**Six-axis arc welding robot arm, with wire feeder and torch**

**Who needs it**
- Integrators who build welding cells for makers of frames, racks and seats. They set several arms round one fixture and look after them on site, with ordinary tools.
- 400 a year.

**Performance**
- Payload 6 kg; load moments of 12, 12 and 6 N m on the last three axes.
- Reach 1,447 mm, from the base's turning axis to the wrist centre.
- Base, shoulder and elbow axes at least 150°/s; wrist axes at least 300°/s.
- Base turns at least 150° each way, wrist bends 110°, tool rolls 300°.
- Repeatability ±0.1 mm.

**Size and mass**
- The last 300 mm of arm behind the wrist centre, torch cable included, passes a 250 mm square opening.
- At most 200 kg, for a shop crane.

**Welding**
- 350 A at 60% duty; argon at 4 bar.
- Torch cable 20 mm thick, at most 1.2 m long from feeder to torch, so that soft wire feeds well.
- Torch cable can be changed without taking links apart.

**Must fit**
- Floor plate: four M16 on a 300 mm square; two 12 mm dowels, 210 mm apart, midway on one side of that square.
- Torch mount: six M4 on a 60 mm circle, 34 mm spigot, 6 mm dowel 23 mm off centre.
- Torch cable with Euro central plug.
- Existing control cabinet (3 × 200 V, 4 kVA) and welding supply, both separate.

**Environment and rules**
- Spatter, grinding dust, splashes; 0 to 40 °C; IP54.
- ISO 10218-1.
- Remembers its position for a year without power. Whatever this takes can be renewed with the cables plugged in, and ten minutes without it lose nothing.

**Our means**
- A robot builder's machine shop and assembly hall, with outside moulders, forges, foundries, sheet metal and welding shops, gear cutters, extruders, printers, heat treaters, and catalogue suppliers of drives and electrics.

The designer's answer:

## What the load asks of the arm

A 6 kg load with a 12 N m moment has its centre 12 / (6 × 9.81) = 0.20 m from the wrist axis. About J3, I estimate 13 kg of forearm at 0.47 m, 6 kg of wrist and torch at 0.70 m and the payload at 0.85 m: 15.4 kg m, or about 150 N m, before the elbow's own overhang. About J2, everything at full stretch comes to some 57.5 kg m, × 9.81 = 564 N m. That number governs the arm, so mass beyond the shoulder must stay low.

## The torch cable goes through the arm

Outside the forearm, a 20 mm cable needs a standing loop. Even 100 mm of loop on a 190 mm forearm makes 290 mm, and the opening is 250. So the cable runs through J4, an open fork and J6.

The feeder's place follows from the cable's length. On the turret, the cable would follow 614 + 678 mm of links and 219 mm of tool, 1.5 m in all. On the elbow, behind J4, it is about 0.93 m.

## Links that add up to the reach

The shoulder stands 155 mm forward, the lower arm is 614 mm long, and the wrist centre lies 645 mm ahead of J3 and 210 mm above it: 155 + 614 + √(645² + 210²) = 1,447 mm. The rise puts J4's hollow barrel clear above the J3 drive.

The lower arm stands on one side only. A second cheek would stand where the J2 and J3 motors lie, each 178 mm long.

## Iron below the shoulder, aluminium above

Base and turret are ductile iron; lower arm, elbow, forearm and wrist are A356, aged to T6 by the foundry. In iron, the lower arm's casting of about 7 kg would gain 11.5 kg at 0.31 m, or 35 N m. J2 would then need 599 N m, and its drive is rated 585.

At 400 a year, sand casting gives these hollow shapes without die-casting tools. Seats, faces and threads are milled. The lower arm is a closed box with 8 mm walls; the J2 peak of 1,500 N m puts about 20 MPa on its waist.

## Three large axes, one motor

J1 to J3 share a 1.8 kW motor of 5.7 N m, so there is one spare to stock.

- **J1** must let the harness up its middle. Its motor therefore stands 101 mm off the axis and drives a 22 to 79 tooth pair into a hollow cycloidal reducer, 117 to 1 in all. The motor's flange passes the Ø60 cable tube at 101 − 65 − 30 = 6 mm. Stretched out, links and payload have about 80 kg m², and the geared-up rotor adds some 12; 1,220 N m peak gives 13 rad/s², so full speed takes 0.23 s.
- **J2** is direct: 5.7 × 121 × 0.85 = 586 N m, through a reducer rated 600. At 175°/s the motor turns at 3,530 rpm, of 4,500 allowed.
- **J3** is direct too, at 108 to 1; its reducer sets the rating of 245 N m.

Each of these axes ends on a tough Ø20 pin in a polyurethane sleeve. A crash bends the pin, which is then renewed.

## A hollow J4 for cable and leads

A 400 W motor lies beside the barrel. A 30 to 54 tooth belt turns a hollow sleeve into a 50 to 1 strain wave unit with a 36 mm bore. About 2.2 N m arrive there, and seals and grease take 1.2. The remaining 1.0 × 50 = 50 N m, less the reducer's loss, leaves 38 N m rated.

A fixed acetal liner with a 31 mm bore keeps everything off the spinning parts. In it stands a 23 × 0.5 stainless tube for the torch cable, with the two wrist motors' leads beside it. Beyond the liner these leads lie in a loose coil round the tube, which takes up J4's half turn each way.

## Wrist motors in the forearm

With the wrist motors behind the elbow, two drive tubes would run through J4. At 2 mm of wall and 1 mm of gap each, they cut 36 mm to 24, and a liner cuts that to 19: too small for the cable. So two 150 W motors lie across the forearm's hump, with a belt down each side of the fork under a cast cover.

- **J5** has an 80 to 1 strain wave unit, rated 17 N m at the joint. The load takes 12, and the wrist's own weight about 4.
- **J6** runs by belt to a shaft on the J5 axis, then through a mitre pair and a 24 to 48 spur pair into a hollow 30 to 1 unit, 60 to 1 in all. Of 0.85 N m that arrive, 0.45 go in drag; 0.40 × 30 = 12 N m, rated 10, against 6 needed.

The J6 unit's Ø115 flange nearly fills the Ø122 wrist. Its liner leaves 25 mm for the 20 mm cable, which enters over a rounded mouth.

## An insulated feeder that leaves the arm room

The feeder is a folded tray with hood and door, on a welded bracket behind the elbow. The tray's bends leave a notch 4.5 mm square at each bottom corner, which would let in dust and splashes, so a cube of square bar is welded into each. Spacers 20 mm high and shouldered bushes insulate it from the arm. Its socket is 30 mm off the J4 axis; nearer to the axis, the box would meet the lower arm as J3 turns. The cable makes this up in an S-bend. Slots let the feeder slide to take out slack.

## Harness, position memory and sealing

Power and signal trunks, 19 and 17 mm, make one turn under the base's deck and rise through J1. Each is free over 1.0 m, so J1 twists it by 165° per metre. Potted breakouts on turret and elbow branch the leads off without plugs.

A 5.2 Ah pack feeds the encoders 0.3 mA: 5.2 / 0.0003 = 17,300 hours. A 0.47 F capacitor on the battery board, whose two plugs aren't drawn, falls from 3.4 to 2.8 V in 0.47 × 0.6 / 0.0003 = 940 s, which covers a change. The pack has a lid of its own.

Lip seals, O-rings and gaskets close the drives.

## Assembly and service

The J1 reducer goes into the turret, and both onto the base. Then come the J1 and J2 drives, the lower arm, the pre-built elbow, the forearm over the standing cable tube, the wrist, the harness and the feeder. The torch cable slides in last, torch end first, and comes out the same way. Its end in the torch turns freely, so J4 and J6 don't wring it. Each axis has a notch in both links; a 5 mm key in the two sets zero.

## Check against the brief

- **Payload and moments:** J4 and J6 met, 38 N m for 12 and 10 for 6. Not shown for the rest: J2 uses 564 of 585 N m and J5 about 16 of 17, both on estimated masses. Before release these must be taken from the model, and an axis that is over needs a stronger drive.
- **Reach:** met, 1,447 mm.
- **Speeds:** met, 175, 175 and 185°/s for 150, then 330, 360 and 600 for 300. J6 at 600 uses all of its motor's 6,000 rpm.
- **Travel:** met, ±165°, ±130° and ±360° for 150, 110 and 300.
- **Repeatability:** to be tested.
- **Opening:** met with the wrist straight, 190 mm wide and under 190 high; how far the cable bows out at full bend is to be tested.
- **Mass:** met on paper. The budget is 155 kg, but the links add up to about 170 of the 200 allowed, so it must be weighed.
- **350 A at 60%:** torch and welding socket are rated 350 A; the duty, the torch socket and heating inside the arm are to be tested.
- **Argon at 4 bar:** to be tested for leaks.
- **Torch cable:** met, about 0.93 m of 1.2, and changed from outside.
- **Floor plate, torch mount, Euro plug:** the first two met; only a short plug fits, with 40 mm straight before the S-bend of about 100 mm radius. The buyer must be asked if his cables have one; if not, the feeder must move back.
- **Cabinet and welding supply:** connections provided; the motors' 6.1 kW exceed the cabinet's 4 kVA, so a working cycle's demand must be worked out. Then to be tested together.
- **IP54:** missed at the feeder, which the model still shows with no gaskets on door and hood; to be tested on the arm. They stand 0.2 mm off the tray, and 1 mm sheet rubber needs 0.8. Before release, room for a seal all round, hinge included, and a latch that is tight itself must be worked out, to keep grinding dust and splashes off the wire drive.
- **0 to 40 °C, ISO 10218-1:** to be tested; the standard's risk assessment is still to be made.
- **Position memory:** met by calculation, nearly two years and, with a new capacitor of full size, 15 minutes. Ten minutes need 0.3 F, so its tolerance and ageing must be checked.

Weak spots that stay open: the torch cable bends to about 65 mm radius at 130° of J5, so its life needs a test. Behind, the J2 stop pin stands at 2.8° past the range and the J1 motor's plug at 3.2°, which leaves little for a bent pin: the plug must be turned aside or the pin made stiffer. The reducers' flanges have no dowels, so an axis is zeroed again after a refit and its taught points are checked; J6's fixed notch is in a cover that has no dowel either, and needs one.

design.py (build123d, millimetres) builds the pieces and their assembly, and ends with product, the parts list, where each made piece names the folder of its shop programs. Its other words: bodies: what moves as one, the first standing still; joins: how the copies of a body hold; joints: a tree, each at 0 in the pose drawn; holds_by: the pair that keeps a setting, or hand, or load; stops: copies that meet at the end of a range; couples: gears, screws, belts and cables; cables: drawn only; order: each copy with the way it comes from, and how far; show: about six seconds of the product at work; stands: false if it is held, hung or bolted down; mounted: what a wall, door or bench holds; yearly: how many are made in a year; spec: the ratings, loads, sizes and flows of such a product; drives: what moves each axis; tools: tool points with their payload; unit: two parts of one bought reducer or screw. Part 1 of 6:

FILE: design.py
"""Six-axis hollow-wrist arc welding robot, 6 kg payload, 1,447 mm reach, with wire feeder and torch."""

import math
from collections import namedtuple
from functools import cache

from build123d import *


# ---------------------------------------------------------------- the words that the sizes are written in
# Points across an axis are (y, z) for X, (x, z) for Y and (x, y) for Z. A "way" such as "-Y" is where a face looks.
# An outline runs anticlockwise round circles (u, v, r); a negative r is a hollow curve.

Seat = namedtuple("Seat", "way at d depth centre lead", defaults=((0, 0), True))  # a round bore sunk from a face, with its lead-in
Flat = namedtuple("Flat", "way at outline height")  # a machined face, and the height cleared above it
Pilot = namedtuple("Pilot", "way at d height outer")  # a spigot that stands on the shoulder "at", cleared out to "outer"
Pins = namedtuple("Pins", "way at points d depth")  # the reamed holes that they are pressed into
Screws = namedtuple("Screws", "way at points m length grip fine", defaults=(None,))  # heads bear at "at"; the thread begins "grip" lower

PITCH = {3: 0.5, 4: 0.7, 5: 0.8, 6: 1, 8: 1.25, 10: 1.5}
CLEARANCE = {3: 3.4, 4: 4.5, 5: 5.5, 6: 6.6, 8: 9, 10: 11}
CAP_HEAD = {3: (5.5, 2.5), 4: (7, 3), 5: (8.5, 4), 6: (10, 5), 8: (13, 6), 10: (16, 8)}  # ISO 4762: head, key
BUTTON_KEY, WASHER = {3: 2, 4: 2.5, 5: 3}, {5: (5.3, 10, 1), 6: (6.4, 12, 1.6), 8: (8.4, 16, 1.6), 10: (10.5, 20, 2)}  # ISO 7380; ISO 7089: bore, outside, thickness
COUNTERBORE = {3: 6.5, 4: 8, 5: 10, 6: 11, 8: 15}
LEAD_IN, FIT = 0.5, 0.02  # chamfer of bores and spigots; what a sliding spigot is under its bore
EDGE_BREAK = 0.4  # cut edges that a hand meets: chamfered round the castings' milled faces, brushed or tumbled on sheet
PRESS, LIGHT_PRESS, FLOAT = 0.02, 0.01, 0.01  # what a pressed seat is tighter than its ring or gear, and than its bearing; what a seat is wider than an outer ring that slides in it
MILLED_PLAY = 0.02  # the middle of H7, on seats that are too wide for the boring head and get a finish pass
PILOT_PLAY = 0.08  # on those that centre only a spur pair, whose backlash takes it
NOTCH, NOTCH_DEPTH = 5, 3  # each axis has a notch in both its links, and is at zero when a 5 mm key lies in the two
ACROSS = {"X": Plane.YZ, "Y": Plane.XZ, "Z": Plane.XY}


def polar(radius, angle, centre=(0, 0)):
    return centre[0] + radius * math.cos(math.radians(angle)), centre[1] + radius * math.sin(math.radians(angle))


def bolt_circle(d, count, start=0, centre=(0, 0)):
    return [polar(d / 2, start + 360 * k / count, centre) for k in range(count)]


def corners(u0, u1, v0, v1):
    return [(u0, v0), (u1, v0), (u1, v1), (u0, v1)]


def oblong(u0, u1, v0, v1, r):
    return [(u, v, r) for u, v in corners(u0 + r, u1 - r, v0 + r, v1 - r)]


def shifted(items, du, dv):
    return [(u + du, v + dv, *rest) for u, v, *rest in items]


def inset(outline, by):
    return [(u, v, r - by) for u, v, r in outline]


def sense(way):
    return -1 if way[0] == "-" else 1


def point(axis, at, uv=(0, 0)):
    u, v = uv[:2]
    return {"X": Vector(at, u, v), "Y": Vector(u, at, v), "Z": Vector(u, v, at)}[axis[-1]]


def across(axis, at):
    return Plane(point(axis, at), ACROSS[axis[-1]].x_dir, ACROSS[axis[-1]].z_dir)


def facing(way, at, uv=(0, 0)):
    """A place whose z looks the given way."""
    return Plane(point(way, at, uv), ACROSS[way[-1]].x_dir, point(way, sense(way))).location


def spots(way, at, points):
    return [facing(way, at, uv) for uv in points]


def heads(screws):
    return spots(screws.way, screws.at, screws.points)


def below(feature, depth):
    """The coordinate that lies so deep under a feature's face."""
    return feature.at - sense(feature.way) * depth


def arcs(outline):
    """For each circle of an outline: where the line arrives, the middle of its arc, where the line leaves, and r."""
    normals = []
    for (u0, v0, r0), (u1, v1, r1) in zip(outline, outline[1:] + outline[:1]):
        normals.append(math.degrees(math.atan2(v1 - v0, u1 - u0) - math.acos((r0 - r1) / math.hypot(u1 - u0, v1 - v0))))
    out = []
    for k, (u, v, r) in enumerate(outline):
        first, last = normals[k - 1], normals[k]
        sweep = (last - first) % 360 if r > 0 else -((first - last) % 360)
        out.append((*(polar(r, a, (u, v)) for a in (first, first + sweep / 2, last)), r))
    return out


def contour(outline):
    """The face inside an outline."""
    if len(outline) == 1:
        return Face(Wire.make_circle(outline[0][2], Plane(outline[0][:2])))
    bends, edges = arcs(outline), []
    for this, following in zip(bends, bends[1:] + bends[:1]):
        edges += [Edge.make_three_point_arc(*this[:3]), Edge.make_line(this[2], following[0])]
    return Face(Wire(edges))


def prism(outline, axis, low, high):
    return Solid.extrude(across(axis, low) * contour(outline), point(axis, high - low))


def slab(outline, axis, low, high, mid, edges=(0, 0), draft=1.5):
    """A cast form: the outline at the parting "mid", drafted toward "low" and "high", where its edges are rounded."""
    slope = math.tan(math.radians(draft))
    with BuildPart() as form:
        loft([across(axis, at) * contour(inset(outline, abs(at - mid) * slope)) for at in sorted({low, mid, high})], ruled=True)
        for end, edge in zip((low, high), edges):
            if edge:
                fillet([e for e in form.edges() if abs(e.center().dot(point(axis, 1)) - end) < 1e-3], edge)
    return form.part


def spun(profile, way="+Z", centre=(0, 0)):
    """A round body from (radius, place along the axis); a third number rounds that corner."""
    with BuildPart() as form:
        with BuildSketch(Plane(point(way, 0, centre), ACROSS[way[-1]].x_dir, ACROSS[way[-1]].x_dir.cross(point(way, 1)))) as section:
            Polygon(*[p[:2] for p in profile], align=None)
            for p in profile:
                if len(p) > 2:
                    fillet(section.vertices().sort_by_distance((p[0], p[1], 0))[0], p[2])
        revolve(axis=Axis(point(way, 0, centre), point(way, 1)))
    return form.part


def blend(builder, radius):
    """Rounds the inside corner that the last feature left."""
    fillet(builder.edges(Select.NEW), radius)


def cut(*tools):
    add(list(tools), mode=Mode.SUBTRACT)


def holes(way, at, points, d, depth):
    with Locations(*spots(way, at, points)):
        Cylinder(d / 2, depth, align=(Align.CENTER, Align.CENTER, Align.MAX), mode=Mode.SUBTRACT)


def sink(*seats):
    for seat in seats:
        r = seat.d / 2
        mouth = [(r + LEAD_IN, 0), (r, -LEAD_IN)] if seat.lead else [(r, 0)]
        cut(facing(seat.way, seat.at, seat.centre) * spun([(0, 0), *mouth, (r, -seat.depth), (0, -seat.depth)]))


def face_off(*flats):
    for flat in flats:
        cut(prism(flat.outline, flat.way, flat.at, below(flat, -flat.height)))


def spigot(pilot):
    r, h, out = pilot.d / 2, pilot.height, pilot.outer / 2
    cut(facing(pilot.way, pilot.at) * spun([(r, 0), (out, 0), (out, h + 8), (0, h + 8), (0, h), (r - LEAD_IN, h), (r, h - LEAD_IN)]))


def pass_through(screws, head_room=0):
    """Clearance holes, and counterbores if the heads are sunk."""
    holes(screws.way, screws.at, screws.points, CLEARANCE[screws.m], screws.grip)
    if head_room:
        holes(screws.way, below(screws, -head_room), screws.points, COUNTERBORE[screws.m], head_room)


def pitch_of(screws):
    return screws.fine or PITCH[screws.m]


def core_of(screws):
    return round(screws.m - pitch_of(screws) + 0.01, 1)


def tap_depths(screws):
    """Depth of the thread and of its core hole."""
    thread = math.ceil(screws.length - screws.grip + 2 * pitch_of(screws))
    return thread, thread + math.ceil(2 * pitch_of(screws))


def tap_for(*sets):
    for screws in sets:
        thread, core = tap_depths(screws)
        holes(screws.way, below(screws, screws.grip), screws.points, screws.m, thread)
        holes(screws.way, below(screws, screws.grip), screws.points, core_of(screws), core)


def drill_on(ports, depth):
    """The core holes of grease ports go on into the room."""
    holes(ports.way, ports.at, ports.points, core_of(ports), depth)


def drill_before(pins):
    """The stock drill that the reamer follows."""
    return round(pins.d - 0.2, 1) if pins.d < 13 else round(pins.d) - 0.5


def ream_for(pins):
    holes(pins.way, pins.at, pins.points, pins.d, pins.depth)
    holes(pins.way, pins.at, pins.points, drill_before(pins), pins.depth + 1)


def seen_from(place, screws):
    """A set of screws in the coordinates of a round piece that stands at that place."""
    local = [place.inverse() * at for at in heads(screws)]
    way = "+Z" if local[0].z_axis.direction.Z > 0 else "-Z"
    return screws._replace(way=way, at=round(local[0].position.Z, 6), points=[(at.position.X, at.position.Y) for at in local])


def chamfered(section, size=LEAD_IN):
    """A turned piece's section, given anticlockwise as (radius, z), with its square outer corners broken."""
    out = []
    for before, (r, z, *rounded), after in zip(section[-1:] + section, section, section[1:] + section[:1]):
        a, b = Vector(before[0] - r, before[1] - z), Vector(after[0] - r, after[1] - z)
        c = min(size, 0.4 * a.length, 0.4 * b.length)
        if r > 0 and not rounded and abs(a.dot(b)) < 1e-9 and a.cross(b).Z < 0:
            out += [(r + way.X * c, z + way.Y * c) for way in (a.normalized(), b.normalized())]
        else:
            out.append((r, z, *rounded))
    return out


def block(x, y, z):
    return Solid.make_box(x[1] - x[0], y[1] - y[0], z[1] - z[0], Plane((x[0], y[0], z[0])))


def tube(way, low, high, d, bore=0, centre=(0, 0)):
    return spun([(bore / 2, low), (d / 2, low), (d / 2, high), (bore / 2, high)], way, centre)


def folded(axis, length, u, v, thick, radius):
    """Sheet bent round a rectangle; a piece keeps those of its sides that it has."""
    shape = oblong(*u, *v, radius + thick)
    return prism(shape, axis, *length) - prism(inset(shape, thick), axis, *length)


def slot(u, v, length, width):
    return [(u - length / 2, v, width / 2), (u + length / 2, v, width / 2)]


# ---------------------------------------------------------------- axes
SHOULDER_X, SHOULDER_Z = -155, 450
ARM_LENGTH, ELBOW_RISE, WRIST_X = 614, 210, -645
LEAN, ELBOW_LIFT, FOREARM_ROLL, WRIST_DROP = 3, 7, 10, 8
SHOULDER, TOP, J4_AXIS, J5_AXIS = (SHOULDER_X, SHOULDER_Z), (0, ARM_LENGTH), (0, ELBOW_RISE), (WRIST_X, 0)
ARM = Pos(SHOULDER_X, 0, SHOULDER_Z) * Rot(0, -LEAN, 0)  # the links' frames, on J2, J3, J4 and J5
ELBOW = ARM * Pos(0, 0, ARM_LENGTH) * Rot(0, ELBOW_LIFT, 0)
BARREL = ELBOW * Pos(0, 0, ELBOW_RISE)
FOREARM = BARREL * Rot(FOREARM_ROLL, 0, 0)
WRIST = FOREARM * Pos(WRIST_X, 0, 0) * Rot(0, -WRIST_DROP, 0)
STOCK, PRINT = 3, 30  # left on cast faces for machining; length of core prints
THIN, SHEET, PLATE, HEAVY = 1.52, 1.9, 3.04, 4.76  # stock gauges
CORNER_GAP = 0.4  # between the flanges of a folded box
GASKET, GASKET_GAP = 1, 0.8  # sheet rubber, and what the cover's screws leave of it
CORD, CORD_ROOM, CORD_GROOVE = 2, 1.6, 2.65  # O-rings: the cord, and the depth and width of its groove
MOTOR_RING, TUBE_RING, CARRIER_RING, PORT_RING, PLUG_RING = 112, 62, 38, 10, (8.2, 12, 1)  # the O-rings' bores, and the copper ring DIN 7603

# ---------------------------------------------------------------- bought drives, to their catalogue sizes
Servo = namedtuple("Servo", "frame flange stator brake length cap spigot spigot_h pcd m shaft shaft_l key rotor")
LARGE = Servo(130, 12, 104, 146, 178, 96, 110, 5, 145, 8, 22, 55, 6, 64)  # 1.8 kW, J1 to J3
MEDIUM = Servo(60, 7, 68, 100, 120, 52, 50, 3, 70, 5, 14, 30, 5, 28)  # 400 W, J4
SMALL = Servo(40, 5, 64, 94, 112, 36, 30, 2.5, 46, 4, 8, 25, 0, 18)  # 150 W, J5 and J6
SHAFT_COLLAR, KEY_HEIGHT = 8, {6: 2.5, 5: 2}  # DIN 6885 keys
Cycloidal = namedtuple("Cycloidal", "body flange flange_t pcd n m low high carrier out out_pcd out_n bore ratio")
J1_GEARBOX = Cycloidal(182, 222, 18, 202, 12, 8, 22, 38, 150, 46, 116, 9, 66, 32.54)  # size 50C
J2_GEARBOX = Cycloidal(160, 183, 14, 172, 16, 6, 32, 26, 130, 34, 100, 12, 37, 121)  # size 60N
J3_GEARBOX = Cycloidal(113, 133, 12, 123, 16, 5, 28, 26, 94, 34, 70, 9, 37, 108)  # size 25N
StrainWave = namedtuple("StrainWave", "body flange flange_t pcd n m depth out_z out_d out_pcd out_n out_thread in_z in_d in_pcd shaft bore ratio")
J4_GEARBOX = StrainWave(115, 147, 11, 132, 12, 5, 32.5, 25, 97, 72, 12, 7.5, 39.5, 54, 45, 44, 36, 50)  # hollow size 32
J5_GEARBOX = StrainWave(62, 80, 6, 72, 8, 3, 19, 22.5, 56, 46, 4, 7.5, 26.5, 8, 0, 8, 0, 80)  # flat size 17
J6_GEARBOX = StrainWave(90, 115, 9, 102, 12, 4, 27.5, 21, 76, 57, 12, 6, 33.5, 42, 35.5, 35, 29, 30)  # hollow size 25, the largest that the wrist holds
INPUT_THREAD, SHAFT_FLAT = 4.5, 0.5  # depth of the threads in a hollow input shaft; of the flat for a set screw on an 8 mm shaft
Bearing = namedtuple("Bearing", "bore outer width")
SLEEVE_BEARING, WRIST_BEARING, SHAFT_BEARING, LAY_BEARING = Bearing(60, 78, 10), Bearing(50, 65, 7), Bearing(8, 19, 6), Bearing(10, 26, 8)
J1_SEAL, WRIST_SEAL, QUILL_SEAL = Bearing(60, 80, 8), Bearing(28, 35, 4), Bearing(8, 16, 5)
Belt = namedtuple("Belt", "pitch land back depth face rim hub_l screw")
HTD3, HTD5, BELT_WIDTH = Belt(3, 0.381, 0.8, 1.28, 10.3, 1.2, 7.5, 4), Belt(5, 0.572, 1.17, 2.16, 11, 1.5, 8, 5), 9
Stage = namedtuple("Stage", "belt motor driven teeth")
J4_STAGE, J5_STAGE, J6_STAGE = Stage(HTD5, 30, 54, 87), Stage(HTD3, 24, 24, 205), Stage(HTD3, 30, 30, 250)
J1_MODULE, J1_PINION_TEETH, J1_GEAR_TEETH, J1_BACKLASH = 2, 22, 79, 0.1  # they keep the motor's flange 6 from the cable tube
J6_MODULE, LAY_TEETH, J6_GEAR_TEETH, MITRE_TEETH, J6_BACKLASH = 1, 24, 48, 20, 0.08
STOP_PIN, STOP_PRESS, STOP_DEPTH = 20, 0.03, 32  # a stop is a tough pin in a polyurethane sleeve; a crash bends it, and it is renewed
BUFFER, J1_BUFFER, J2_REAR_BUFFER = (36, 13), (30, 18), (30, 13)  # the sleeves' diameter and height
POWER_TRUNK, SIGNAL_TRUNK, TRUNK_D = 19, 17, 20  # the harness through J1, and up the arm
POWER_LEAD, ENCODER_LEAD, J4_LEAD, WRIST_LEAD, FEEDER_LEAD, WELDING_LEAD, TORCH_CABLE, GREASE_HOSE = 11, 6, 8, 7, 7, 14, 20, 8
CLIP_REACH, CLIP_FOOT = 18, 3  # the harness's P-clips
CABLE_GRIP = 0.4  # what a clamp's bore is under its cable


def centres(stage):
    """The distance between a belt's pulleys."""
    pitch = stage.belt.pitch
    b = pitch * (stage.teeth - (stage.motor + stage.driven) / 2) / 4
    return b + math.sqrt(b * b - (pitch * (stage.motor - stage.driven) / (2 * math.pi)) ** 2 / 2)


def flange_points(unit, centre=(0, 0)):
    return bolt_circle(unit.pcd, unit.n, 180 / unit.n, centre)


def output_points(unit, centre=(0, 0)):
    return bolt_circle(unit.out_pcd, unit.out_n, 0 if unit.out_n % 2 else 180 / unit.out_n, centre)


def motor_points(servo, centre=(0, 0), turn=0):
    return bolt_circle(servo.pcd, 4, 45 + turn, centre)


def stop_pins(way, at, points):
    return Pins(way, at, points, STOP_PIN - STOP_PRESS, STOP_DEPTH)


def ports(way, at, points):
    return Screws(way, at, points, 8, 8, 0, 1)  # DIN 908 and DIN 906, M8x1


def zero_notch(way, face, radii, angle, centre=(0, 0), depth=NOTCH_DEPTH):
    return Flat(way, face - sense(way) * depth, [(*polar(r, angle, centre), NOTCH / 2) for r in radii], depth)


def motor_seats(way, at, centre, depth):
    """For a large motor: the room of its O-ring, and under it the seat of its spigot."""
    room = Seat(way, at, MOTOR_RING + 2 * CORD + 0.2, CORD_ROOM, centre, False)
    return room, Seat(way, below(room, CORD_ROOM), LARGE.spigot + MILLED_PLAY, depth - CORD_ROOM, centre)


J1_ZERO, J2_ZERO, J3_ZERO = ((153, 159), 120), ((100, 108), 180), ((74, 86), 45)  # the notches' radii and angle
J4_ZERO, J5_ZERO, J6_ZERO = ((72, 86), -45), ((59, 65), 166), ((37, 52), 90)

# ---------------------------------------------------------------- base
FOOT, FOOT_THICK, FOOT_CORNER, FOOT_WAIST, FOOT_SWEEP = 340, 20, 26, 162, 1200
ANCHORS, ANCHOR_HOLE, ANCHOR_SEAT = corners(-150, 150, -150, 150), 18, 32
DRUM_R, DRUM_TOP, DRUM_WALL, DRUM_BLEND = 157, 166, 7, 8
DECK_LOW, DECK_TOP = 80, 94
NECK_X, NECK_HALF, NECK_TOP = 205, 108, 128
TUBE_D, TUBE_BORE, TUBE_FLANGE, TUBE_FLANGE_T, TUBE_TOP = J1_SEAL.bore, 50, 92, 6, 246
TUBE_COLLAR, TUBE_GROOVE = 24, 17.5  # the collar enters the J1 carrier's bore, where its O-ring closes the grease room
TUBE_BUSH_BORE, TUBE_BUSH_SEAT, TUBE_BUSH_HEAD, TUBE_BUSH_PRESS = 45, (51, 30), (60, 5), 0.1  # two acetal bushes with rounded mouths line the tube from end to end
BEAD_D, BEAD_NECK, BEAD_CREST, BEAD_RAMP = 51.7, (50.8, 3), 1, 2  # each has a snap bead, behind a neck under its head
BEAD_GROOVE, BEAD_PLAY = (52, 4), 0.2  # diameter and width of the tube's groove that the bead springs into
STOP_X, STOP_TOP, STOP_POST = -130, 136, oblong(-151, -114, -24, 24, 6)
FOOT_OUTLINE = [c for a in (0, 90, 180, 270) for c in ((*polar(FOOT_WAIST + FOOT_SWEEP, a), -FOOT_SWEEP), (*polar((FOOT / 2 - FOOT_CORNER) * math.sqrt(2), a + 45), FOOT_CORNER))]
NECK = oblong(60, NECK_X + STOCK + 2, -NECK_HALF - 2, NECK_HALF + 2, 16)
NECK_ROOM = [(184, -92, 9), (184, 92, 9), (140, 92, 9), (0, 0, -DRUM_R), (140, -92, 9)]
NECK_WINDOW = oblong(-60, 60, 24, 70, 12)
BASE_SOLE = Flat("-Z", 0, oblong(-FOOT / 2 - 12, NECK_X + 16, -FOOT / 2 - 12, FOOT / 2 + 12, 30), 5)
BASE_RIM = Flat("+Z", DRUM_TOP, [(0, 0, DRUM_R + 2)], 5)
BASE_NECK = Flat("+X", NECK_X, oblong(-NECK_HALF - 20, NECK_HALF + 20, -20, NECK_TOP + 20, 25), 7)
STOP_SEAT = Seat("+Z", STOP_TOP + STOCK, J1_BUFFER[0] + 2, STOCK, (STOP_X, 0), False)
CARRIER_SEAT = Seat("+Z", DECK_TOP + STOCK, J1_GEARBOX.carrier + MILLED_PLAY, STOCK)
DECK_UNDERSIDE = Seat("-Z", DECK_LOW - STOCK, 138, STOCK, lead=False)
TUBE_SEAT = Seat("-Z", DECK_LOW, J1_GEARBOX.bore + 0.4, DECK_TOP - DECK_LOW)
ANCHOR_SEATS = [Seat("+Z", FOOT_THICK, ANCHOR_SEAT, 1, at, False) for at in ANCHORS]
DRAINS, DRAIN_HOLE = bolt_circle(250, 4, 45), 7  # through the deck
J1_CARRIER_SCREWS = Screws("-Z", DECK_LOW, output_points(J1_GEARBOX), 10, 30, DECK_TOP - DECK_LOW)
TUBE_SCREWS = Screws("-Z", DECK_LOW - TUBE_FLANGE_T, bolt_circle(80, 4, 45), 5, 14, TUBE_FLANGE_T)
J1_STOP = stop_pins("+Z", STOP_TOP, [STOP_SEAT.centre])
BASE_NOTCH = zero_notch("+Z", DRUM_TOP, *J1_ZERO)
BASE_DOWELS = Pins("-Z", 0, [(x, ANCHORS[2][1]) for x in (-105, 105)], 12, 12)  # 12 H7, for the floor plate's dowels
J1_GREASE, GREASE_WAY = ports("-Z", DECK_LOW, [polar(J1_GEARBOX.out_pcd / 2, 60)]), 6  # under the reducer, with a hose to the connector plate; the other plug is on the turret
PORT_RING_ROOM = Seat("+Z", DECK_TOP, PORT_RING + 2 * CORD, CORD_ROOM, J1_GREASE.points[0], False)
LOOP_PAD_FACE, LOOP_CLIP_R = 77, 110  # each trunk's twist loop hangs under the deck in a clip that is wider than it, and lets it turn
LOOP_CLIPS = Screws("-Z", LOOP_PAD_FACE - CLIP_FOOT, [(0, side * LOOP_CLIP_R) for side in (-1, 1)], 5, 10, CLIP_FOOT)
LOOP_PADS = [[(0, side * r, 8) for r in (LOOP_CLIP_R, LOOP_CLIP_R + CLIP_REACH)] for side in (-1, 1)]
LOOP_FLATS = [Flat("-Z", LOOP_PAD_FACE, inset(pad, -4), STOCK + 1) for pad in LOOP_PADS]

# the connector box and what its plate carries
BOX_X, BOX_HALF, BOX_LOW, BOX_TOP, BOX_FLOOR = 318, 120, 6, 153, 6
BOX_OUTLINE = oblong(-BOX_HALF, BOX_HALF, BOX_LOW, BOX_TOP, 14)
BOX_ROOM = [(93, 19, 8), (107, 33, 8), (107, 126, 8), (93, 140, 8), (-93, 140, 8), (-107, 126, 8), (-107, 33, 8), (-93, 19, 8)]
BOX_FRONT = Flat("-X", NECK_X, inset(BOX_OUTLINE, -20), 5)
BOX_REAR = Flat("+X", BOX_X - GASKET_GAP, inset(BOX_OUTLINE, -20), 5)
BOX_SCREWS = Screws("+X", NECK_X + BOX_FLOOR, corners(-84, 84, 34, 104), 6, 16, BOX_FLOOR)
FRAME_OUTLINE, FRAME_X = oblong(-75, 75, 19, 75, 5), (BOX_SCREWS.at, BOX_SCREWS.at + 14)  # a split frame closes the window and grips the trunks
FRAME_WAYS = {"power": (-47, 52, POWER_TRUNK), "signal": (-8, 52, SIGNAL_TRUNK), "grease": (38, 36, GREASE_HOSE)}  # y, z and diameter
FRAME_SCREWS = Screws("+X", FRAME_X[1], corners(-68, 68, 28, 66), 5, 30, FRAME_X[1] - NECK_X)
PANEL_OUTLINE, PANEL_FACE = inset(BOX_OUTLINE, 2), BOX_X + HEAVY
PANEL_SCREWS = Screws("+X", PANEL_FACE, corners(-109.5, 109.5, BOX_LOW + 10.5, BOX_TOP - 10.5), 5, 14, HEAVY + GASKET_GAP)
CONNECTORS, CONNECTOR_SIZE, CONNECTOR_CUTOUT, CONNECTOR_HOLES = [(-82, 80), (-22, 80)], (43, 93, 29), (35, 73), corners(-16, 16, -41.5, 41.5)  # 10B bulkhead housings
CONNECTOR_SCREWS = Screws("+X", PANEL_FACE + 4, [p for at in CONNECTORS for p in shifted(CONNECTOR_HOLES, *at)], 4, 8, 4)
LUG_THICK, LUG_REACH, LUG_BARREL = 0.8, 22, 5  # ring terminals
EARTH_SCREW = Screws("+X", PANEL_FACE + WASHER[6][2], [(85, 26)], 6, 16, WASHER[6][2] + HEAVY)
BASE_EARTH = Screws("+X", NECK_X + BOX_FLOOR + 2 * LUG_THICK, [(0, 104)], 6, 16, BOX_FLOOR + 2 * LUG_THICK)
BOARD_AT, BOARD_SIZE, BOARD_THICK, BOARD_HOLES, BOARD_HOLE, STANDOFF = (58, 108), (64, 44), 1.6, corners(-27, 27, -17, 17), 3.2, 10
BOARD_CORNER, BOARD_PLUGS = 2, 16  # the battery's two-way plug to one side, the encoders' three-way plug to the other
MEMORY_CAPACITOR = (13.5, 7.5)  # diameter and height; it stands between those plugs, and feeds the encoders while the pack is changed
STANDOFF_SCREWS = Screws("+X", PANEL_FACE, shifted(BOARD_HOLES, *BOARD_AT), 3, 8, HEAVY)
BOARD_SCREWS = Screws("-X", BOX_X - STANDOFF - BOARD_THICK, STANDOFF_SCREWS.points, 3, 6, BOARD_THICK)
BATTERY_AT, BATTERY_FACE = (62, 59), PANEL_FACE + GASKET_GAP  # the pack comes out with a lid of its own, while the cables stay plugged
BATTERY_WINDOW, BATTERY_LID = shifted(oblong(-41, 41, -15, 15, 5), *BATTERY_AT), shifted(oblong(-52, 52, -23, 23, 6), *BATTERY_AT)
BATTERY_LID_SCREWS = Screws("+X", BATTERY_FACE + HEAVY, shifted(corners(-46, 46, -17, 17), *BATTERY_AT), 4, 10, HEAVY + GASKET_GAP)
BATTERY_SCREWS = Screws("-X", BATTERY_FACE - 3, shifted([(-34, 0), (34, 0)], *BATTERY_AT), 3, 6, 3)
GREASE_UNION, UNION_HEAD = Screws("+X", PANEL_FACE, [(30, 23)], 12, 12, 0, 1), 10

# ---------------------------------------------------------------- turret
DISC_R, DISC_LOW, DISC_TOP, TURRET_TOP, ROOF_LOW = 154, 168, 199, 238, 230
J1_SEAT, SKIRT_R = DECK_TOP + J1_GEARBOX.out, J1_GEARBOX.flange / 2
J1_BEARING = 40  # the direction in which the J1 motor stands off the axis
J1_MOTOR = polar(J1_MODULE * (J1_PINION_TEETH + J1_GEAR_TEETH) / 2, J1_BEARING)
J1_GEAR_LOW, J1_GEAR_WIDTH, J1_SLEEVE_TOP, J1_SLEEVE_D, J1_SLEEVE_BORE, J1_SEAL_LOW = 181, 18, 184, 84, 63, 222
RING_R, RING_NEAR, RING_FAR, RING_RECESS_R = 105, -30, 68, 89
J2_MOTOR_FACE, GEARBOX_SEAT = -7, 46
LEG_NEAR, LEG_FAR = -25, 60
EYE, EYE_R, EYE_HOLE, EYE_NEAR = (-60, 537), 25, 26, 38
GEAR_CASE = [(0, 0, 151), (145, 0, 27), (*J1_MOTOR, 92), (0, 0, 151), (-126, 55, 14), (-126, -55, 14)]
LEG = [(-208, 236, 12), (-130, 198, 10), (-54, 198, 10), (-54, 430, 10), (-243, 430, 10), (-238, 264, -20)]
LEG_SCOOP = [(-122, 264, 14), (-74, 264, 14), (-76, 390, 14), (-172, 390, 14)]
LEG_POCKET = [(-200, 244, 9), (-160, 222, 9), (-140, 240, -10), (-72, 262, 12), (-72, 390, 12), (-176, 390, 12), (-180, 286, -9), (-201, 268, 9)]
LEG_WINDOW = [(-280, 294, 7), (-188, 294, 7), (-202, 344, 7), (-228, 375, 7), (-280, 375, 7)]
REAR_LUG, REAR_LUG_HALF = [(146, 182, 10), (252, 180, 8), (252, 240, 8), (146, 227, 10)], 22
LUG_POCKET = [(180, 188, 6), (244, 187, 6), (244, 232, 6), (180, 224, 6)]
J1_DOG, J1_DOG_HALF = oblong(104, 141, 143, 172, 5), 14  # meets the buffer two degrees past each end of the range
STOP_RADIUS, STOP_BOSS, J2_STOP_ANGLES = 125, 20, (20.7, 265)
J2_STOPS = stop_pins("+Y", LEG_FAR, [polar(STOP_RADIUS, a, SHOULDER) for a in J2_STOP_ANGLES])  # just past each end of the range; the rear pin holds the lower arm short of the J1 motor
EYE_LUG = [(*EYE, EYE_R), (-135, 526, 22), (-64, 468, 12), (*J2_STOPS.points[0], STOP_BOSS + 2)]
STOP_RIB = [(*J2_STOPS.points[1], STOP_BOSS), (*polar(RING_R - 5, J2_STOP_ANGLES[1], SHOULDER), 22)]  # ties the forward stop to the ring
TURRET_SOLE = Flat("-Z", J1_SEAT, [(0, 0, SKIRT_R + 6)], 8)
TURRET_RIM = Pilot("-Z", DISC_LOW, 2 * (DRUM_R - DRUM_WALL - 6), 0, 2 * DISC_R + 8)
J1_CASE_SEAT = Seat("-Z", J1_SEAT, J1_GEARBOX.body + PILOT_PLAY, J1_GEARBOX.low + 4)
J1_SEAL_SEAT = Seat("-Z", J1_SEAL_LOW - 2, J1_SEAL.outer, J1_SEAL.width + 2)
J1_TUBE_HOLE = Seat("-Z", J1_SEAL_LOW + J1_SEAL.width, TUBE_D + 4, 16, lead=False)
J1_MOTOR_PAD = Flat("+Z", TURRET_TOP, [(*p, 15) for p in motor_points(LARGE, J1_MOTOR, J1_BEARING)], 8)
J1_RING_ROOM, J1_SPIGOT_SEAT = motor_seats("+Z", TURRET_TOP, J1_MOTOR, TURRET_TOP - ROOF_LOW + 1)  # bored through the gear room's roof
J1_CASE_SCREWS = Screws("-Z", J1_SEAT - J1_GEARBOX.flange_t, flange_points(J1_GEARBOX), J1_GEARBOX.m, 30, J1_GEARBOX.flange_t)
J1_MOTOR_SCREWS = Screws("+Z", TURRET_TOP + LARGE.flange, motor_points(LARGE, J1_MOTOR, J1_BEARING), LARGE.m, 25, LARGE.flange)
J1_GEAR_SCREWS = Screws("+Z", J1_SLEEVE_TOP + 8, bolt_circle(74, 6, J1_BEARING), 5, 16, 8)
J1_FILL = ports("+Z", TURRET_TOP, [(96, -66)])
J1_FILL_SEAT = Seat("+Z", J1_FILL.at + 6, 16, 6, J1_FILL.points[0], False)
RING_FACE = Flat("+Y", RING_FAR, [(*SHOULDER, RING_R + 2)], 5)
J2_FLANGE_ROOM = Seat("+Y", RING_FAR, J2_GEARBOX.flange + 4, RING_FAR - GEARBOX_SEAT, SHOULDER)
J2_CASE_SEAT = Seat("+Y", GEARBOX_SEAT, J2_GEARBOX.body + MILLED_PLAY, J2_GEARBOX.low + 1.5, SHOULDER)
J2_WALL = below(J2_CASE_SEAT, J2_CASE_SEAT.depth) - J2_MOTOR_FACE  # the motor's screws end blind in it
J2_MOTOR_PAD = Seat("-Y", RING_NEAR, 2 * RING_RECESS_R - 4, J2_MOTOR_FACE - RING_NEAR, SHOULDER, False)
J2_RING_ROOM, J2_SPIGOT_SEAT = motor_seats("-Y", J2_MOTOR_FACE, SHOULDER, J2_WALL)
EYE_FACE = Flat("-Y", EYE_NEAR, [(-155, 570, 14), (*SHOULDER, -RING_R - 0.5), (-64, 522, 10), (-14, 522, 10), (-30, 570, 14)], EYE_NEAR + 8)
EYE_BORE = Seat("+Y", LEG_FAR, EYE_HOLE, LEG_FAR - EYE_NEAR, EYE)
J2_CASE_SCREWS = Screws("+Y", GEARBOX_SEAT + J2_GEARBOX.flange_t, flange_points(J2_GEARBOX, SHOULDER), J2_GEARBOX.m, 25, J2_GEARBOX.flange_t)
J2_MOTOR_SCREWS = Screws("-Y", J2_MOTOR_FACE - LARGE.flange, motor_points(LARGE, SHOULDER), LARGE.m, 22, LARGE.flange)
J2_PORTS = ports("-Y", J2_MOTOR_FACE, bolt_circle(146, 2, 90, SHOULDER))  # inlet and vent; the old grease leaves beyond the reducer, at the hub's plug
TURRET_NOTCHES = [zero_notch("-Z", DISC_LOW, *J1_ZERO), zero_notch("+Y", RING_FAR, *J2_ZERO, SHOULDER)]

# the junction box on the turret
HOOD_X, HOOD_Y, HOOD_Z, HOOD_BEND = (-38, 50), (-122, -28), (243, 332), 1.5
STAND_X, STAND_FOOT, STAND_TOP, STAND_BEND = (-28, 40), -80, 320, 3
STAND_PAD = Flat("+Z", TURRET_TOP, oblong(STAND_X[0] - 4, STAND_X[1] + 4, HOOD_Y[0] - 2, STAND_FOOT + 24, 10), 8)
STAND_SCREWS = Screws("+Z", TURRET_TOP + PLATE + 5, [(-12, -106), (24, -106)], 5, 16, PLATE + 5)
HOOD_SCREWS = Screws("-Y", HOOD_Y[0], corners(-10, 22, 260, 304), 3, 5, THIN)
BLOCK_X, BLOCK_Y, BLOCK_Z, BOOT = (-32, 44), (-113, -70), (TURRET_TOP + PLATE, 324), 12  # the harness's potted breakout, and the length of its leads' boots; nothing is plugged here
TURRET_LEADS = {"arm": (-18, 256, TRUNK_D), "J1 power": (-23, 280, POWER_LEAD), "J2 power": (28, 262, POWER_LEAD), "J2 encoder": (38, 312, ENCODER_LEAD), "J1 encoder": (38, 296, ENCODER_LEAD)}  # x, z and diameter
CLAMP_Y, CLAMP_Z, CLAMP_HALF, CLAMP_JAW = (-66, -52), 306, 28, 14  # a twin clamp takes the trunks' twist and pull before they enter it
CLAMP_WAYS = {"power": (-14.5, POWER_TRUNK), "signal": (13.5, SIGNAL_TRUNK)}  # x and diameter
CLAMP_SCREW = Screws("+Z", CLAMP_Z + CLAMP_JAW, [(0, sum(CLAMP_Y) / 2)], 5, 40, 2 * CLAMP_JAW)
TURRET_CLIP = Screws("+Z", TURRET_TOP + CLIP_FOOT, [(-22, 126)], 5, 10, CLIP_FOOT)
CLIP_PAD = Flat("+Z", TURRET_TOP, oblong(-56, -10, 114, 138, 10), 8)

# ---------------------------------------------------------------- lower arm, in the frame of J2
ARM_NEAR, ARM_PARTING, ARM_FAR, ARM_WALL = 75, 100, 132, 8
HUB_R, TOP_HUB_R = 106, 88
HUB_SEAT, HUB_OPENING, HUB_COVER_D = 96, 126, 150
ARM_OUTLINE = [(0, 0, HUB_R), (147, 102, -70), (117, 518, -60), (*TOP, TOP_HUB_R), (-1263, 340, -1200), (-141, 110, -70)]
ARM_DOGS, ARM_DOG_FACE = [oblong(-60, -28, 101, 133, 6), oblong(-52, -16, 492, 524, 6)], 62
CARRIER_FACE = GEARBOX_SEAT + J2_GEARBOX.out
ARM_PILOTS = [Seat("-Y", ARM_NEAR, unit.carrier + MILLED_PLAY, CARRIER_FACE - ARM_NEAR, at) for unit, at in ((J2_GEARBOX, (0, 0)), (J3_GEARBOX, TOP))]
J2_CARRIER_SCREWS, J3_CARRIER_SCREWS = (Screws("+Y", HUB_SEAT + WASHER[m][2], points, m, 30, HUB_SEAT + WASHER[m][2] - CARRIER_FACE) for m, points in ((10, output_points(J2_GEARBOX)), (8, output_points(J3_GEARBOX, TOP))))
HUB_PAD = HUB_SEAT + STOCK
ARM_HEAD_SEATS = [[Seat("+Y", HUB_PAD, WASHER[screws.m][1] + 2, STOCK, at, False) for at in screws.points] for screws in (J2_CARRIER_SCREWS, J3_CARRIER_SCREWS)]
HUB_PLUGS = Screws("+Y", HUB_PAD, [(0, 0), TOP], 24, 12, 0, 1.5)  # DIN 906: the grease outlets of J2 and J3
CARRIER_RING_ROOMS = [Seat("-Y", CARRIER_FACE, CARRIER_RING + 2 * CORD + 0.2, CORD_ROOM, at, False) for at in HUB_PLUGS.points]
ARM_NOTCHES = [zero_notch("-Y", ARM_NEAR, *J2_ZERO), zero_notch("-Y", ARM_NEAR, *J3_ZERO, TOP)]
HUB_COVER_HOLES = bolt_circle(138, 4, 45)
HUB_COVER_SCREWS = Screws("+Y", ARM_FAR + SHEET, HUB_COVER_HOLES + shifted(HUB_COVER_HOLES, *TOP), 5, 10, SHEET)
ARM_CLIPS = Screws("+Y", ARM_FAR + CLIP_FOOT, [(-8, z) for z in (150, 305, 460)], 5, 10, CLIP_FOOT)

# ---------------------------------------------------------------- elbow, in the frame of J3
ELBOW_PAD, ELBOW_HALF, ELBOW_HUB_R, ELBOW_BLOCK = -20, 74, 77, 40
WEB_NEAR, WEB_FAR = -22, 32
BARREL_FRONT, BARREL_REAR, BARREL_R, COLLAR_R, COLLAR_REAR = -248, -86, 66, 84, -208
J4_SEAT = -228
LOBE, LOBE_R, LOBE_X, LOBE_FACE = (118, 182), 56, (-242, -148), 158
LOBE_ROOM = oblong(-228, -162, 158, 206, 10)
WEB = [(-72, -52, 22), (20, -52, 22), (20, 50, 22), (-80, 110, -34), (-128, 170, 16), (-232, 170, 14), (-236, 134, 12)]
WEB_SCOOP = [(-100, -8, 10), (-92, 62, 10), (-136, 118, 10), (-188, 118, 10)]
WEB_POCKET = [WEB_SCOOP[0], (-150, 118, 10), WEB_SCOOP[-1]]  # on the far side, the rear rim runs through from the stop's boss to the barrel
BARREL_LUG, BARREL_LUG_HALF = oblong(-140, -116, 268, 287, 5), 12
LIFTING_HOLE = Seat("-Y", -19, 18, 60, (-136, 70), False)
J3_STOPS = stop_pins("+Y", LEG_FAR, [polar(111, 147), polar(100, 83)])  # two degrees past each end of the range
ELBOW_MOTOR_PAD = Flat("-Y", ELBOW_PAD, oblong(-70, 90, -90, 90, 12), 5)
J3_RING_ROOM, J3_SPIGOT_SEAT = motor_seats("-Y", ELBOW_PAD, (0, 0), GEARBOX_SEAT - J3_GEARBOX.low - ELBOW_PAD)
ELBOW_FACE = Flat("+Y", RING_FAR, [(0, 0, ELBOW_HUB_R + 3)], 5)
J3_FLANGE_ROOM = Seat("+Y", RING_FAR, J3_GEARBOX.flange + 4, RING_FAR - GEARBOX_SEAT)
J3_CASE_SEAT = Seat("+Y", GEARBOX_SEAT, J3_GEARBOX.body + MILLED_PLAY, J3_GEARBOX.low + 2)
LOBE_FLAT = Flat("+Y", LOBE_FACE - GASKET_GAP, oblong(LOBE_X[0] - 20, LOBE_X[1] + 20, LOBE[1] - 64, LOBE[1] + 64, 25), 5)
COLLAR_FACE = Flat("-X", BARREL_FRONT, [(*J4_AXIS, COLLAR_R + 3)], 7)
J4_FLANGE_ROOM = Seat("-X", BARREL_FRONT, J4_GEARBOX.flange + 3, J4_SEAT - BARREL_FRONT, J4_AXIS)
J4_CASE_SEAT = Seat("-X", J4_SEAT, J4_GEARBOX.body + MILLED_PLAY, J4_GEARBOX.depth + 1.5, J4_AXIS)
BARREL_FACE = Flat("+X", BARREL_REAR, [(*J4_AXIS, BARREL_R + 6)], 7)
CASE_SEAT = Seat("+X", BARREL_REAR, 90, 6, J4_AXIS)
BRACKET_FACE = Flat("+X", ELBOW_HALF, oblong(-45, 90, -90, 90, 25), 7)
TRUNK_AT, ENTRY_FLOOR = (-195, 143), 129  # the harness is laid into two slots under the lid with its plugs on; nothing is plugged in the lobe
TRUNK_ENTRY, LEAD_ENTRY = ((-210, -180), (143, 157)), ((-162, -149), (163, 201))  # x and z of the split grommets in them
ENTRY_SLOTS = [Flat("+Y", ENTRY_FLOOR, outline, LOBE_FACE - ENTRY_FLOOR) for outline in (oblong(*TRUNK_ENTRY[0], 118, 168, 7), oblong(-172, -138, *LEAD_ENTRY[1], 7))]
BRANCHES = {"J3 power": (137, 171, POWER_LEAD), "J3 encoder": (150, 169, ENCODER_LEAD), "J5": (136, 183, WRIST_LEAD), "J6": (150, 180, WRIST_LEAD),
            "J4": (136, 194, J4_LEAD), "feeder": (150, 192, FEEDER_LEAD)}  # y, z and diameter of the leads that leave
ELBOW_NOTCHES = [zero_notch("+Y", RING_FAR, *J3_ZERO), zero_notch("-X", BARREL_FRONT, *J4_ZERO, J4_AXIS)]
J3_CASE_SCREWS = Screws("+Y", GEARBOX_SEAT + J3_GEARBOX.flange_t, flange_points(J3_GEARBOX), J3_GEARBOX.m, 25, J3_GEARBOX.flange_t)
J3_MOTOR_SCREWS = Screws("-Y", ELBOW_PAD - LARGE.flange, motor_points(LARGE), LARGE.m, 25, LARGE.flange)
J3_PORTS, J3_PORT_DEPTH = ports("-Z", -ELBOW_HALF + 2, [(0, 4)]), 22  # the inlet; the old grease leaves beyond the reducer, at the hub's plug
J3_PORT_SEATS = [Seat("-Z", J3_PORTS.at - 6, 16, 6, at, False) for at in J3_PORTS.points]
J4_UNIT_SCREWS = Screws("-X", J4_SEAT - J4_GEARBOX.flange_t, flange_points(J4_GEARBOX, J4_AXIS), J4_GEARBOX.m, 25, J4_GEARBOX.flange_t)
LID_OUTLINE = oblong(-239, -151, 145, 219, 7)
LID_SCREWS = Screws("+Y", LOBE_FACE + SHEET, corners(-232, -158, 152, 212), 4, 10, SHEET + GASKET_GAP)
BRANCH_X, BRANCH_Y, BRANCH_Z = (-212, -178), (122, LOBE_FACE), (162, 202)  # the harness's potted breakout under the lid
BRANCH_SCREWS = Screws("+Y", LOBE_FACE + SHEET, [(-204, 183), (-186, 183)], 4, 8, SHEET)

# the J4 belt case, in the frame of the barrel
CASE_FLOOR, CASE_REAR, CASE_RIM = -76, -44, 10
J4_MOTOR, J4_SLIDE = (-centres(J4_STAGE), 0), 4
J4_PULLEYS = -72  # where their hubs end
CASE_OUTLINE = [(0, 0, 71), (-125, 20, 32), (-125, -20, 32)]
CASE_PILOT = Pilot("-X", BARREL_REAR, CASE_SEAT.d - FIT, 4, 120)
CASE_FRONT = Flat("-X", BARREL_REAR, inset(CASE_OUTLINE, -10), 9)
CASE_BACK = Flat("+X", CASE_REAR - GASKET_GAP, inset(CASE_OUTLINE, -20), 5)
CASE_ROOM = Flat("+X", CASE_FLOOR, inset(CASE_OUTLINE, CASE_RIM), CASE_REAR - CASE_FLOOR)
SLEEVE_SEAT = Seat("+X", CASE_FLOOR, SLEEVE_BEARING.outer + FLOAT, CASE_FLOOR - BARREL_REAR + CASE_PILOT.height)  # no shoulder: the reducer places the sleeve, and this bearing floats
J4_MOTOR_SLOTS = [Flat("-X", CASE_FLOOR + 1, slot(*at, J4_SLIDE, d), 11) for at, d in ((J4_MOTOR, MEDIUM.spigot + 0.2), *((p, CLEARANCE[MEDIUM.m]) for p in motor_points(MEDIUM, J4_MOTOR)))]
KEY_PORTS = [ports("-Z", z, [(J4_PULLEYS + HTD5.hub_l / 2, y)]) for y, z in ((0, -70), (J4_MOTOR[0], -54))]  # a key reaches the pulleys' set screws from below
KEY_WALL = 10
CASE_SCREWS = Screws("+X", CASE_FLOOR, bolt_circle(106, 6), 6, 20, CASE_FLOOR - BARREL_REAR)
J4_MOTOR_SCREWS = Screws("-X", BARREL_REAR - MEDIUM.flange, motor_points(MEDIUM, J4_MOTOR), MEDIUM.m, 22, MEDIUM.flange + CASE_FLOOR - BARREL_REAR)
NUT_PLATE, NUT_PLATE_HOLE = shifted(oblong(-32, 32, -32, 32, 8), *J4_MOTOR), 40
CASE_COVER_SCREWS = Screws("+X", CASE_REAR + PLATE, [polar(66, a) for a in (0, 85, 275)] + [polar(27, a, CASE_OUTLINE[k][:2]) for k, a in ((1, 135), (2, 225))], 4, 10, PLATE + GASKET_GAP)
LINER_D, LINER_BORE, LINER_FLANGE, LINER_FLANGE_T, LINER_END = 34, 31, 74, 6, -260
LINER_BELL, LINER_MOUTH, LINER_TAPER = 51, 47, (-80, -56)  # its rear end is wide, for the torch cable's bend
GUIDE_D, GUIDE_WALL, GUIDE_X, GUIDE_AT = 23, 0.5, (-425, -84), (-3.8, 0)  # the torch cable has a standing tube of its own, through the liner and on past the wrist motors' leads
GUIDE_THROAT, GUIDE_LAP, GUIDE_FLARE, PRINT_PLAY = 21.5, 12, 8, 0.3  # the bore of its printed ends, how far they are glued over it, and the length of their bell mouths
LEAD_WAYS = {"J5": (11.4, 3.55), "J6": (11.4, -3.55)}  # those leads lie still beside it, as far as their tie
HOLDER_FLANGE_T, HOLDER_DIVIDER, HOLDER_SLOT = 4, (8, 12), (26, 7.5)  # in the liner's wide end, a wall parts them from the torch cable
SADDLE_X, SADDLE_SPIGOT, TIE_X, TIE_THICK = (-264.5, -260.5), 10, (-270, -265.2), 1.3
COIL_R, COIL_PITCH, COIL_X = 26, 18, {"J5": -325, "J6": -316}  # beyond the tie they lie round the guide in a loose coil, which takes up J4
LINER_SCREWS = Screws("+X", CASE_REAR + PLATE + LINER_FLANGE_T + HOLDER_FLANGE_T, bolt_circle(65, 3), 4, 16, LINER_FLANGE_T + HOLDER_FLANGE_T)
SLEEVE_WEB = 6
SLEEVE_SCREWS = Screws("+X", J4_SEAT + J4_GEARBOX.in_z + SLEEVE_WEB, bolt_circle(J4_GEARBOX.in_pcd, 6), 4, 10, SLEEVE_WEB)

# the wire feeder, in the frame of J3
FEEDER_X, FEEDER_Y, FEEDER_Z, FEEDER_EDGE, FEEDER_LIP, FEEDER_BEND = (80, 388), (-72, 60), (120, 312), 16, 26, 1.5  # it passes the lower arm and the shoulder as J3 turns over
FEEDER_FLOOR, HOOD_PLAY = FEEDER_Z[0] + THIN, 0.2
WIRE_LINE, SOCKET_BODY, SOCKET_NOSE, SOCKET_TAIL, SOCKET_PLATE = (-30, 206), 28, 13, 30, 6  # Euro central socket
SOCKET_COLLAR, GUIDE_TUBE = (36, 8), (5, 2)  # its plate's collar, which lines the wall's hole; outside and bore of the tube that leads the wire from the rolls
TORCH_PLUG = 40  # the room kept straight before the socket, for the torch cable's short Euro plug
SOCKET_SCREWS = Screws("+X", FEEDER_X[0] + THIN, shifted(corners(-17, 17, -22, 22), *WIRE_LINE), 4, 6, THIN)
CONTROL_SOCKET, FITTING_THREAD, FITTING_HOLE = (38, 145), 20, 20.5  # M20 x 1.5
VALVE_AT, POWER_AT = (6, 174), (-42, 154)  # on the rear wall, with the wire inlet
LATCH_X, LATCH_Z = (223, 247), (150, 180)
PAWL_WIDTH, PAWL_THICK, PAWL_BITE, PAWL_PLAY, PAWL_TRAVEL = 14, 4, 3, 0.4, 5  # the latch's sprung pawl, behind the chassis's lip
DOOR_SEAM, DOOR_GAP, DOOR_SWING = FEEDER_Y[0] + 36, 1, 178  # the near side is a door, hinged on top; open, it lies back on the hood
HINGE_LENGTH, LEAF, LEAF_THICK, KNUCKLE, KNUCKLES, HINGE_PIN = 300, 16, 1, 5, 15, 3
HINGE_AXIS = (DOOR_SEAM, FEEDER_Z[1] + KNUCKLE / 2)
HINGE_SCREWS = Screws("+Z", FEEDER_Z[1] + LEAF_THICK, [(sum(FEEDER_X) / 2 + x, DOOR_SEAM + y) for y in (10, -10) for x in (-120, 0, 120)], 3, 8, LEAF_THICK + THIN)
HOOD_HINGE_SCREWS, DOOR_HINGE_SCREWS = (HINGE_SCREWS._replace(points=row) for row in (HINGE_SCREWS.points[:3], HINGE_SCREWS.points[3:]))
FEEDER_SCREWS = Screws("+Y", FEEDER_Y[1], [(x, FEEDER_Z[0] + 15) for x in (144, 234, 324)], 4, 8, 2 * THIN + HOOD_PLAY)
WALL_GUSSET = [(0, 0), (50, 0), (50, 22), (10, 170), (0, 170)]  # welded into each corner, it ties an end wall to a lip
TRAY_NOTCH = FEEDER_BEND + 2 * THIN  # what the bends leave open at each bottom corner, and the side of the cube that closes it
DRIVE_SCREWS = Screws("-Z", FEEDER_Z[0], corners(166, 286, -20, 30), 5, 8, THIN)
SHELF_TOP, SHELF_X, SHELF_Y, SHELF_LIP, SHELF_BEND = 100, (76, 392), (-66, 59), 66, 5
BRACKET_SCREWS = Screws("+X", ELBOW_HALF + HEAVY, corners(0, 26, -40, 40), 6, 16, HEAVY)
BUSH_D, BUSH_FLANGE, BUSH_THICK = 11, 18, 2  # with the spacers, these bushes insulate the feeder from the arm
FEEDER_BOLTS = Screws("+Z", FEEDER_FLOOR + BUSH_THICK + WASHER[8][2], corners(126, 362, -42, 32), 8, 45, FEEDER_FLOOR + BUSH_THICK + WASHER[8][2] - SHELF_TOP + HEAVY)
SPACER_D, CLINCH_HOLE = 22, 5.4  # M4 self-clinching nuts
BRACKET_HEEL, GUSSET_TOE, GUSSET_Y = (110, -56), (300, 80), -23  # web, shelf and the welded gusset make a box that is open below
BRACKET_SLOT = 12  # the feeder slides to take the slack out of the torch cable

# ---------------------------------------------------------------- forearm, in the frame of J4
FORK_HALF, FORK_GAP, FORK_WALL, COVER_FACE, COVER_WALL, CROWN, RIM, COVER_RIM = 78, 66, 6, 95, 4, 7, 10, 12  # the covers' cast floors stand 4 off the shafts and pulleys
FOREARM_OUTLINE = [(*J5_AXIS, 60), (-385, -92, -100), (-340, -26, -22), (-300, -4, 17), (-279, -2, 18), (-326, 51, 64)]
FOREARM_FLANGE, FOREARM_HUB_R, TUNNEL_R = -250, 76, 44  # the cored tunnel stands 3 off the washers of the J4 output's screws
SCARF = [(-262, -80, 10), (FOREARM_FLANGE - 5, -80, 10), (FOREARM_FLANGE - 5, 90, 10), (-450, 90, 10), (-450, 26, 10)]
FORK_ROOM = [(-730, -90, 20), (-446, -90, 20), (-548, 110, 20), (-730, 110, 20)]
MOTOR_ROOM, MOTOR_ROOM_HALF, MOTOR_SEAT, MOTOR_RISE = [(-470, 58.5, 10), (-302, 54.5, 6), (-302, 90, 6), (-410, 89, 6), (-470, 75, 10)], 53, 62, 71
J5_MOTOR, J6_MOTOR = ((WRIST_X + math.sqrt(centres(stage) ** 2 - MOTOR_RISE**2), MOTOR_RISE) for stage in (J5_STAGE, J6_STAGE))
MOTOR_PLATE, MOTOR_PLATE_SLOTS = [(-42, -12, 8), (-15, -15, 6), (15, -15, 6), (37, -12, 8), (15, 15, 6), (-15, 15, 6)], [(-40, -12), (31, -12)]
MOTOR_SLACK, MOTOR_TAKE_UP = 6, 1.5  # a motor slides forward until its belt goes over the flanges, and back to tighten it
WRIST_MOTORS = (("-Y", J5_MOTOR), ("+Y", J6_MOTOR))
MOTOR_PADS = [Flat(way, sense(way) * MOTOR_SEAT, shifted([(-49, -13, 10), (38, -13, 10), (17, 16, 7), (-22, 16, 7)], *at), FORK_HALF - MOTOR_SEAT) for way, at in WRIST_MOTORS]
MOTOR_WINDOWS = [Flat(way, sense(way) * (MOTOR_ROOM_HALF - 4), shifted(oblong(-32, 24, -21.5, 21.5, 4), *at), FORK_HALF - MOTOR_ROOM_HALF + 4) for way, at in WRIST_MOTORS]
SLOT_WASHER = (4.3, 12, 1.6)  # DIN 7349, thick enough to bridge a slot
MOTOR_PLATE_SCREWS = [Screws(way, sense(way) * (MOTOR_SEAT + HEAVY + SLOT_WASHER[2]), shifted(MOTOR_PLATE_SLOTS, *at), 4, 16, HEAVY + SLOT_WASHER[2]) for way, at in WRIST_MOTORS]
LEAD_HOLES, LEAD_HOLE = [(at[0] - 30, 0) for way, at in WRIST_MOTORS], 18  # a lead passes with its plug, and is plugged outside the window before its motor goes in
LEAD_WALL = MOTOR_ROOM[0][1] - MOTOR_ROOM[0][2] - TUNNEL_R
GROMMET_SEATS = [Seat("-Z", TUNNEL_R - STOCK, LEAD_HOLE + 4, STOCK, at, False) for at in LEAD_HOLES]
WRIST_PULLEYS = 66.5  # where their hubs end
J5_SEAT, NEAR_BOSS, FAR_BOSS, NEAR_BOSS_R, FAR_BOSS_R = -59.5, -43, 56, 46, 42
FOREARM_SIDES = [Flat(way, sense(way) * FORK_HALF, inset(FOREARM_OUTLINE, -12), 5) for way in ("-Y", "+Y")]
FOREARM_FACE = Flat("+X", FOREARM_FLANGE, [(0, 0, FOREARM_HUB_R + 6)], 7)
J4_OUTPUT_SEAT = Seat("+X", FOREARM_FLANGE, J4_GEARBOX.out_d, 3)
FOREARM_BORE = Seat("+X", J4_SEAT - J4_GEARBOX.out_z, 56, 18, lead=False)
LINER_RING_SEAT = Seat("+X", FOREARM_BORE.at, 59, 5)  # the ring in it carries the J4 liner's front end
J4_OUTPUT_SCREWS = Screws("-X", -266, output_points(J4_GEARBOX), 5, 20, 13)
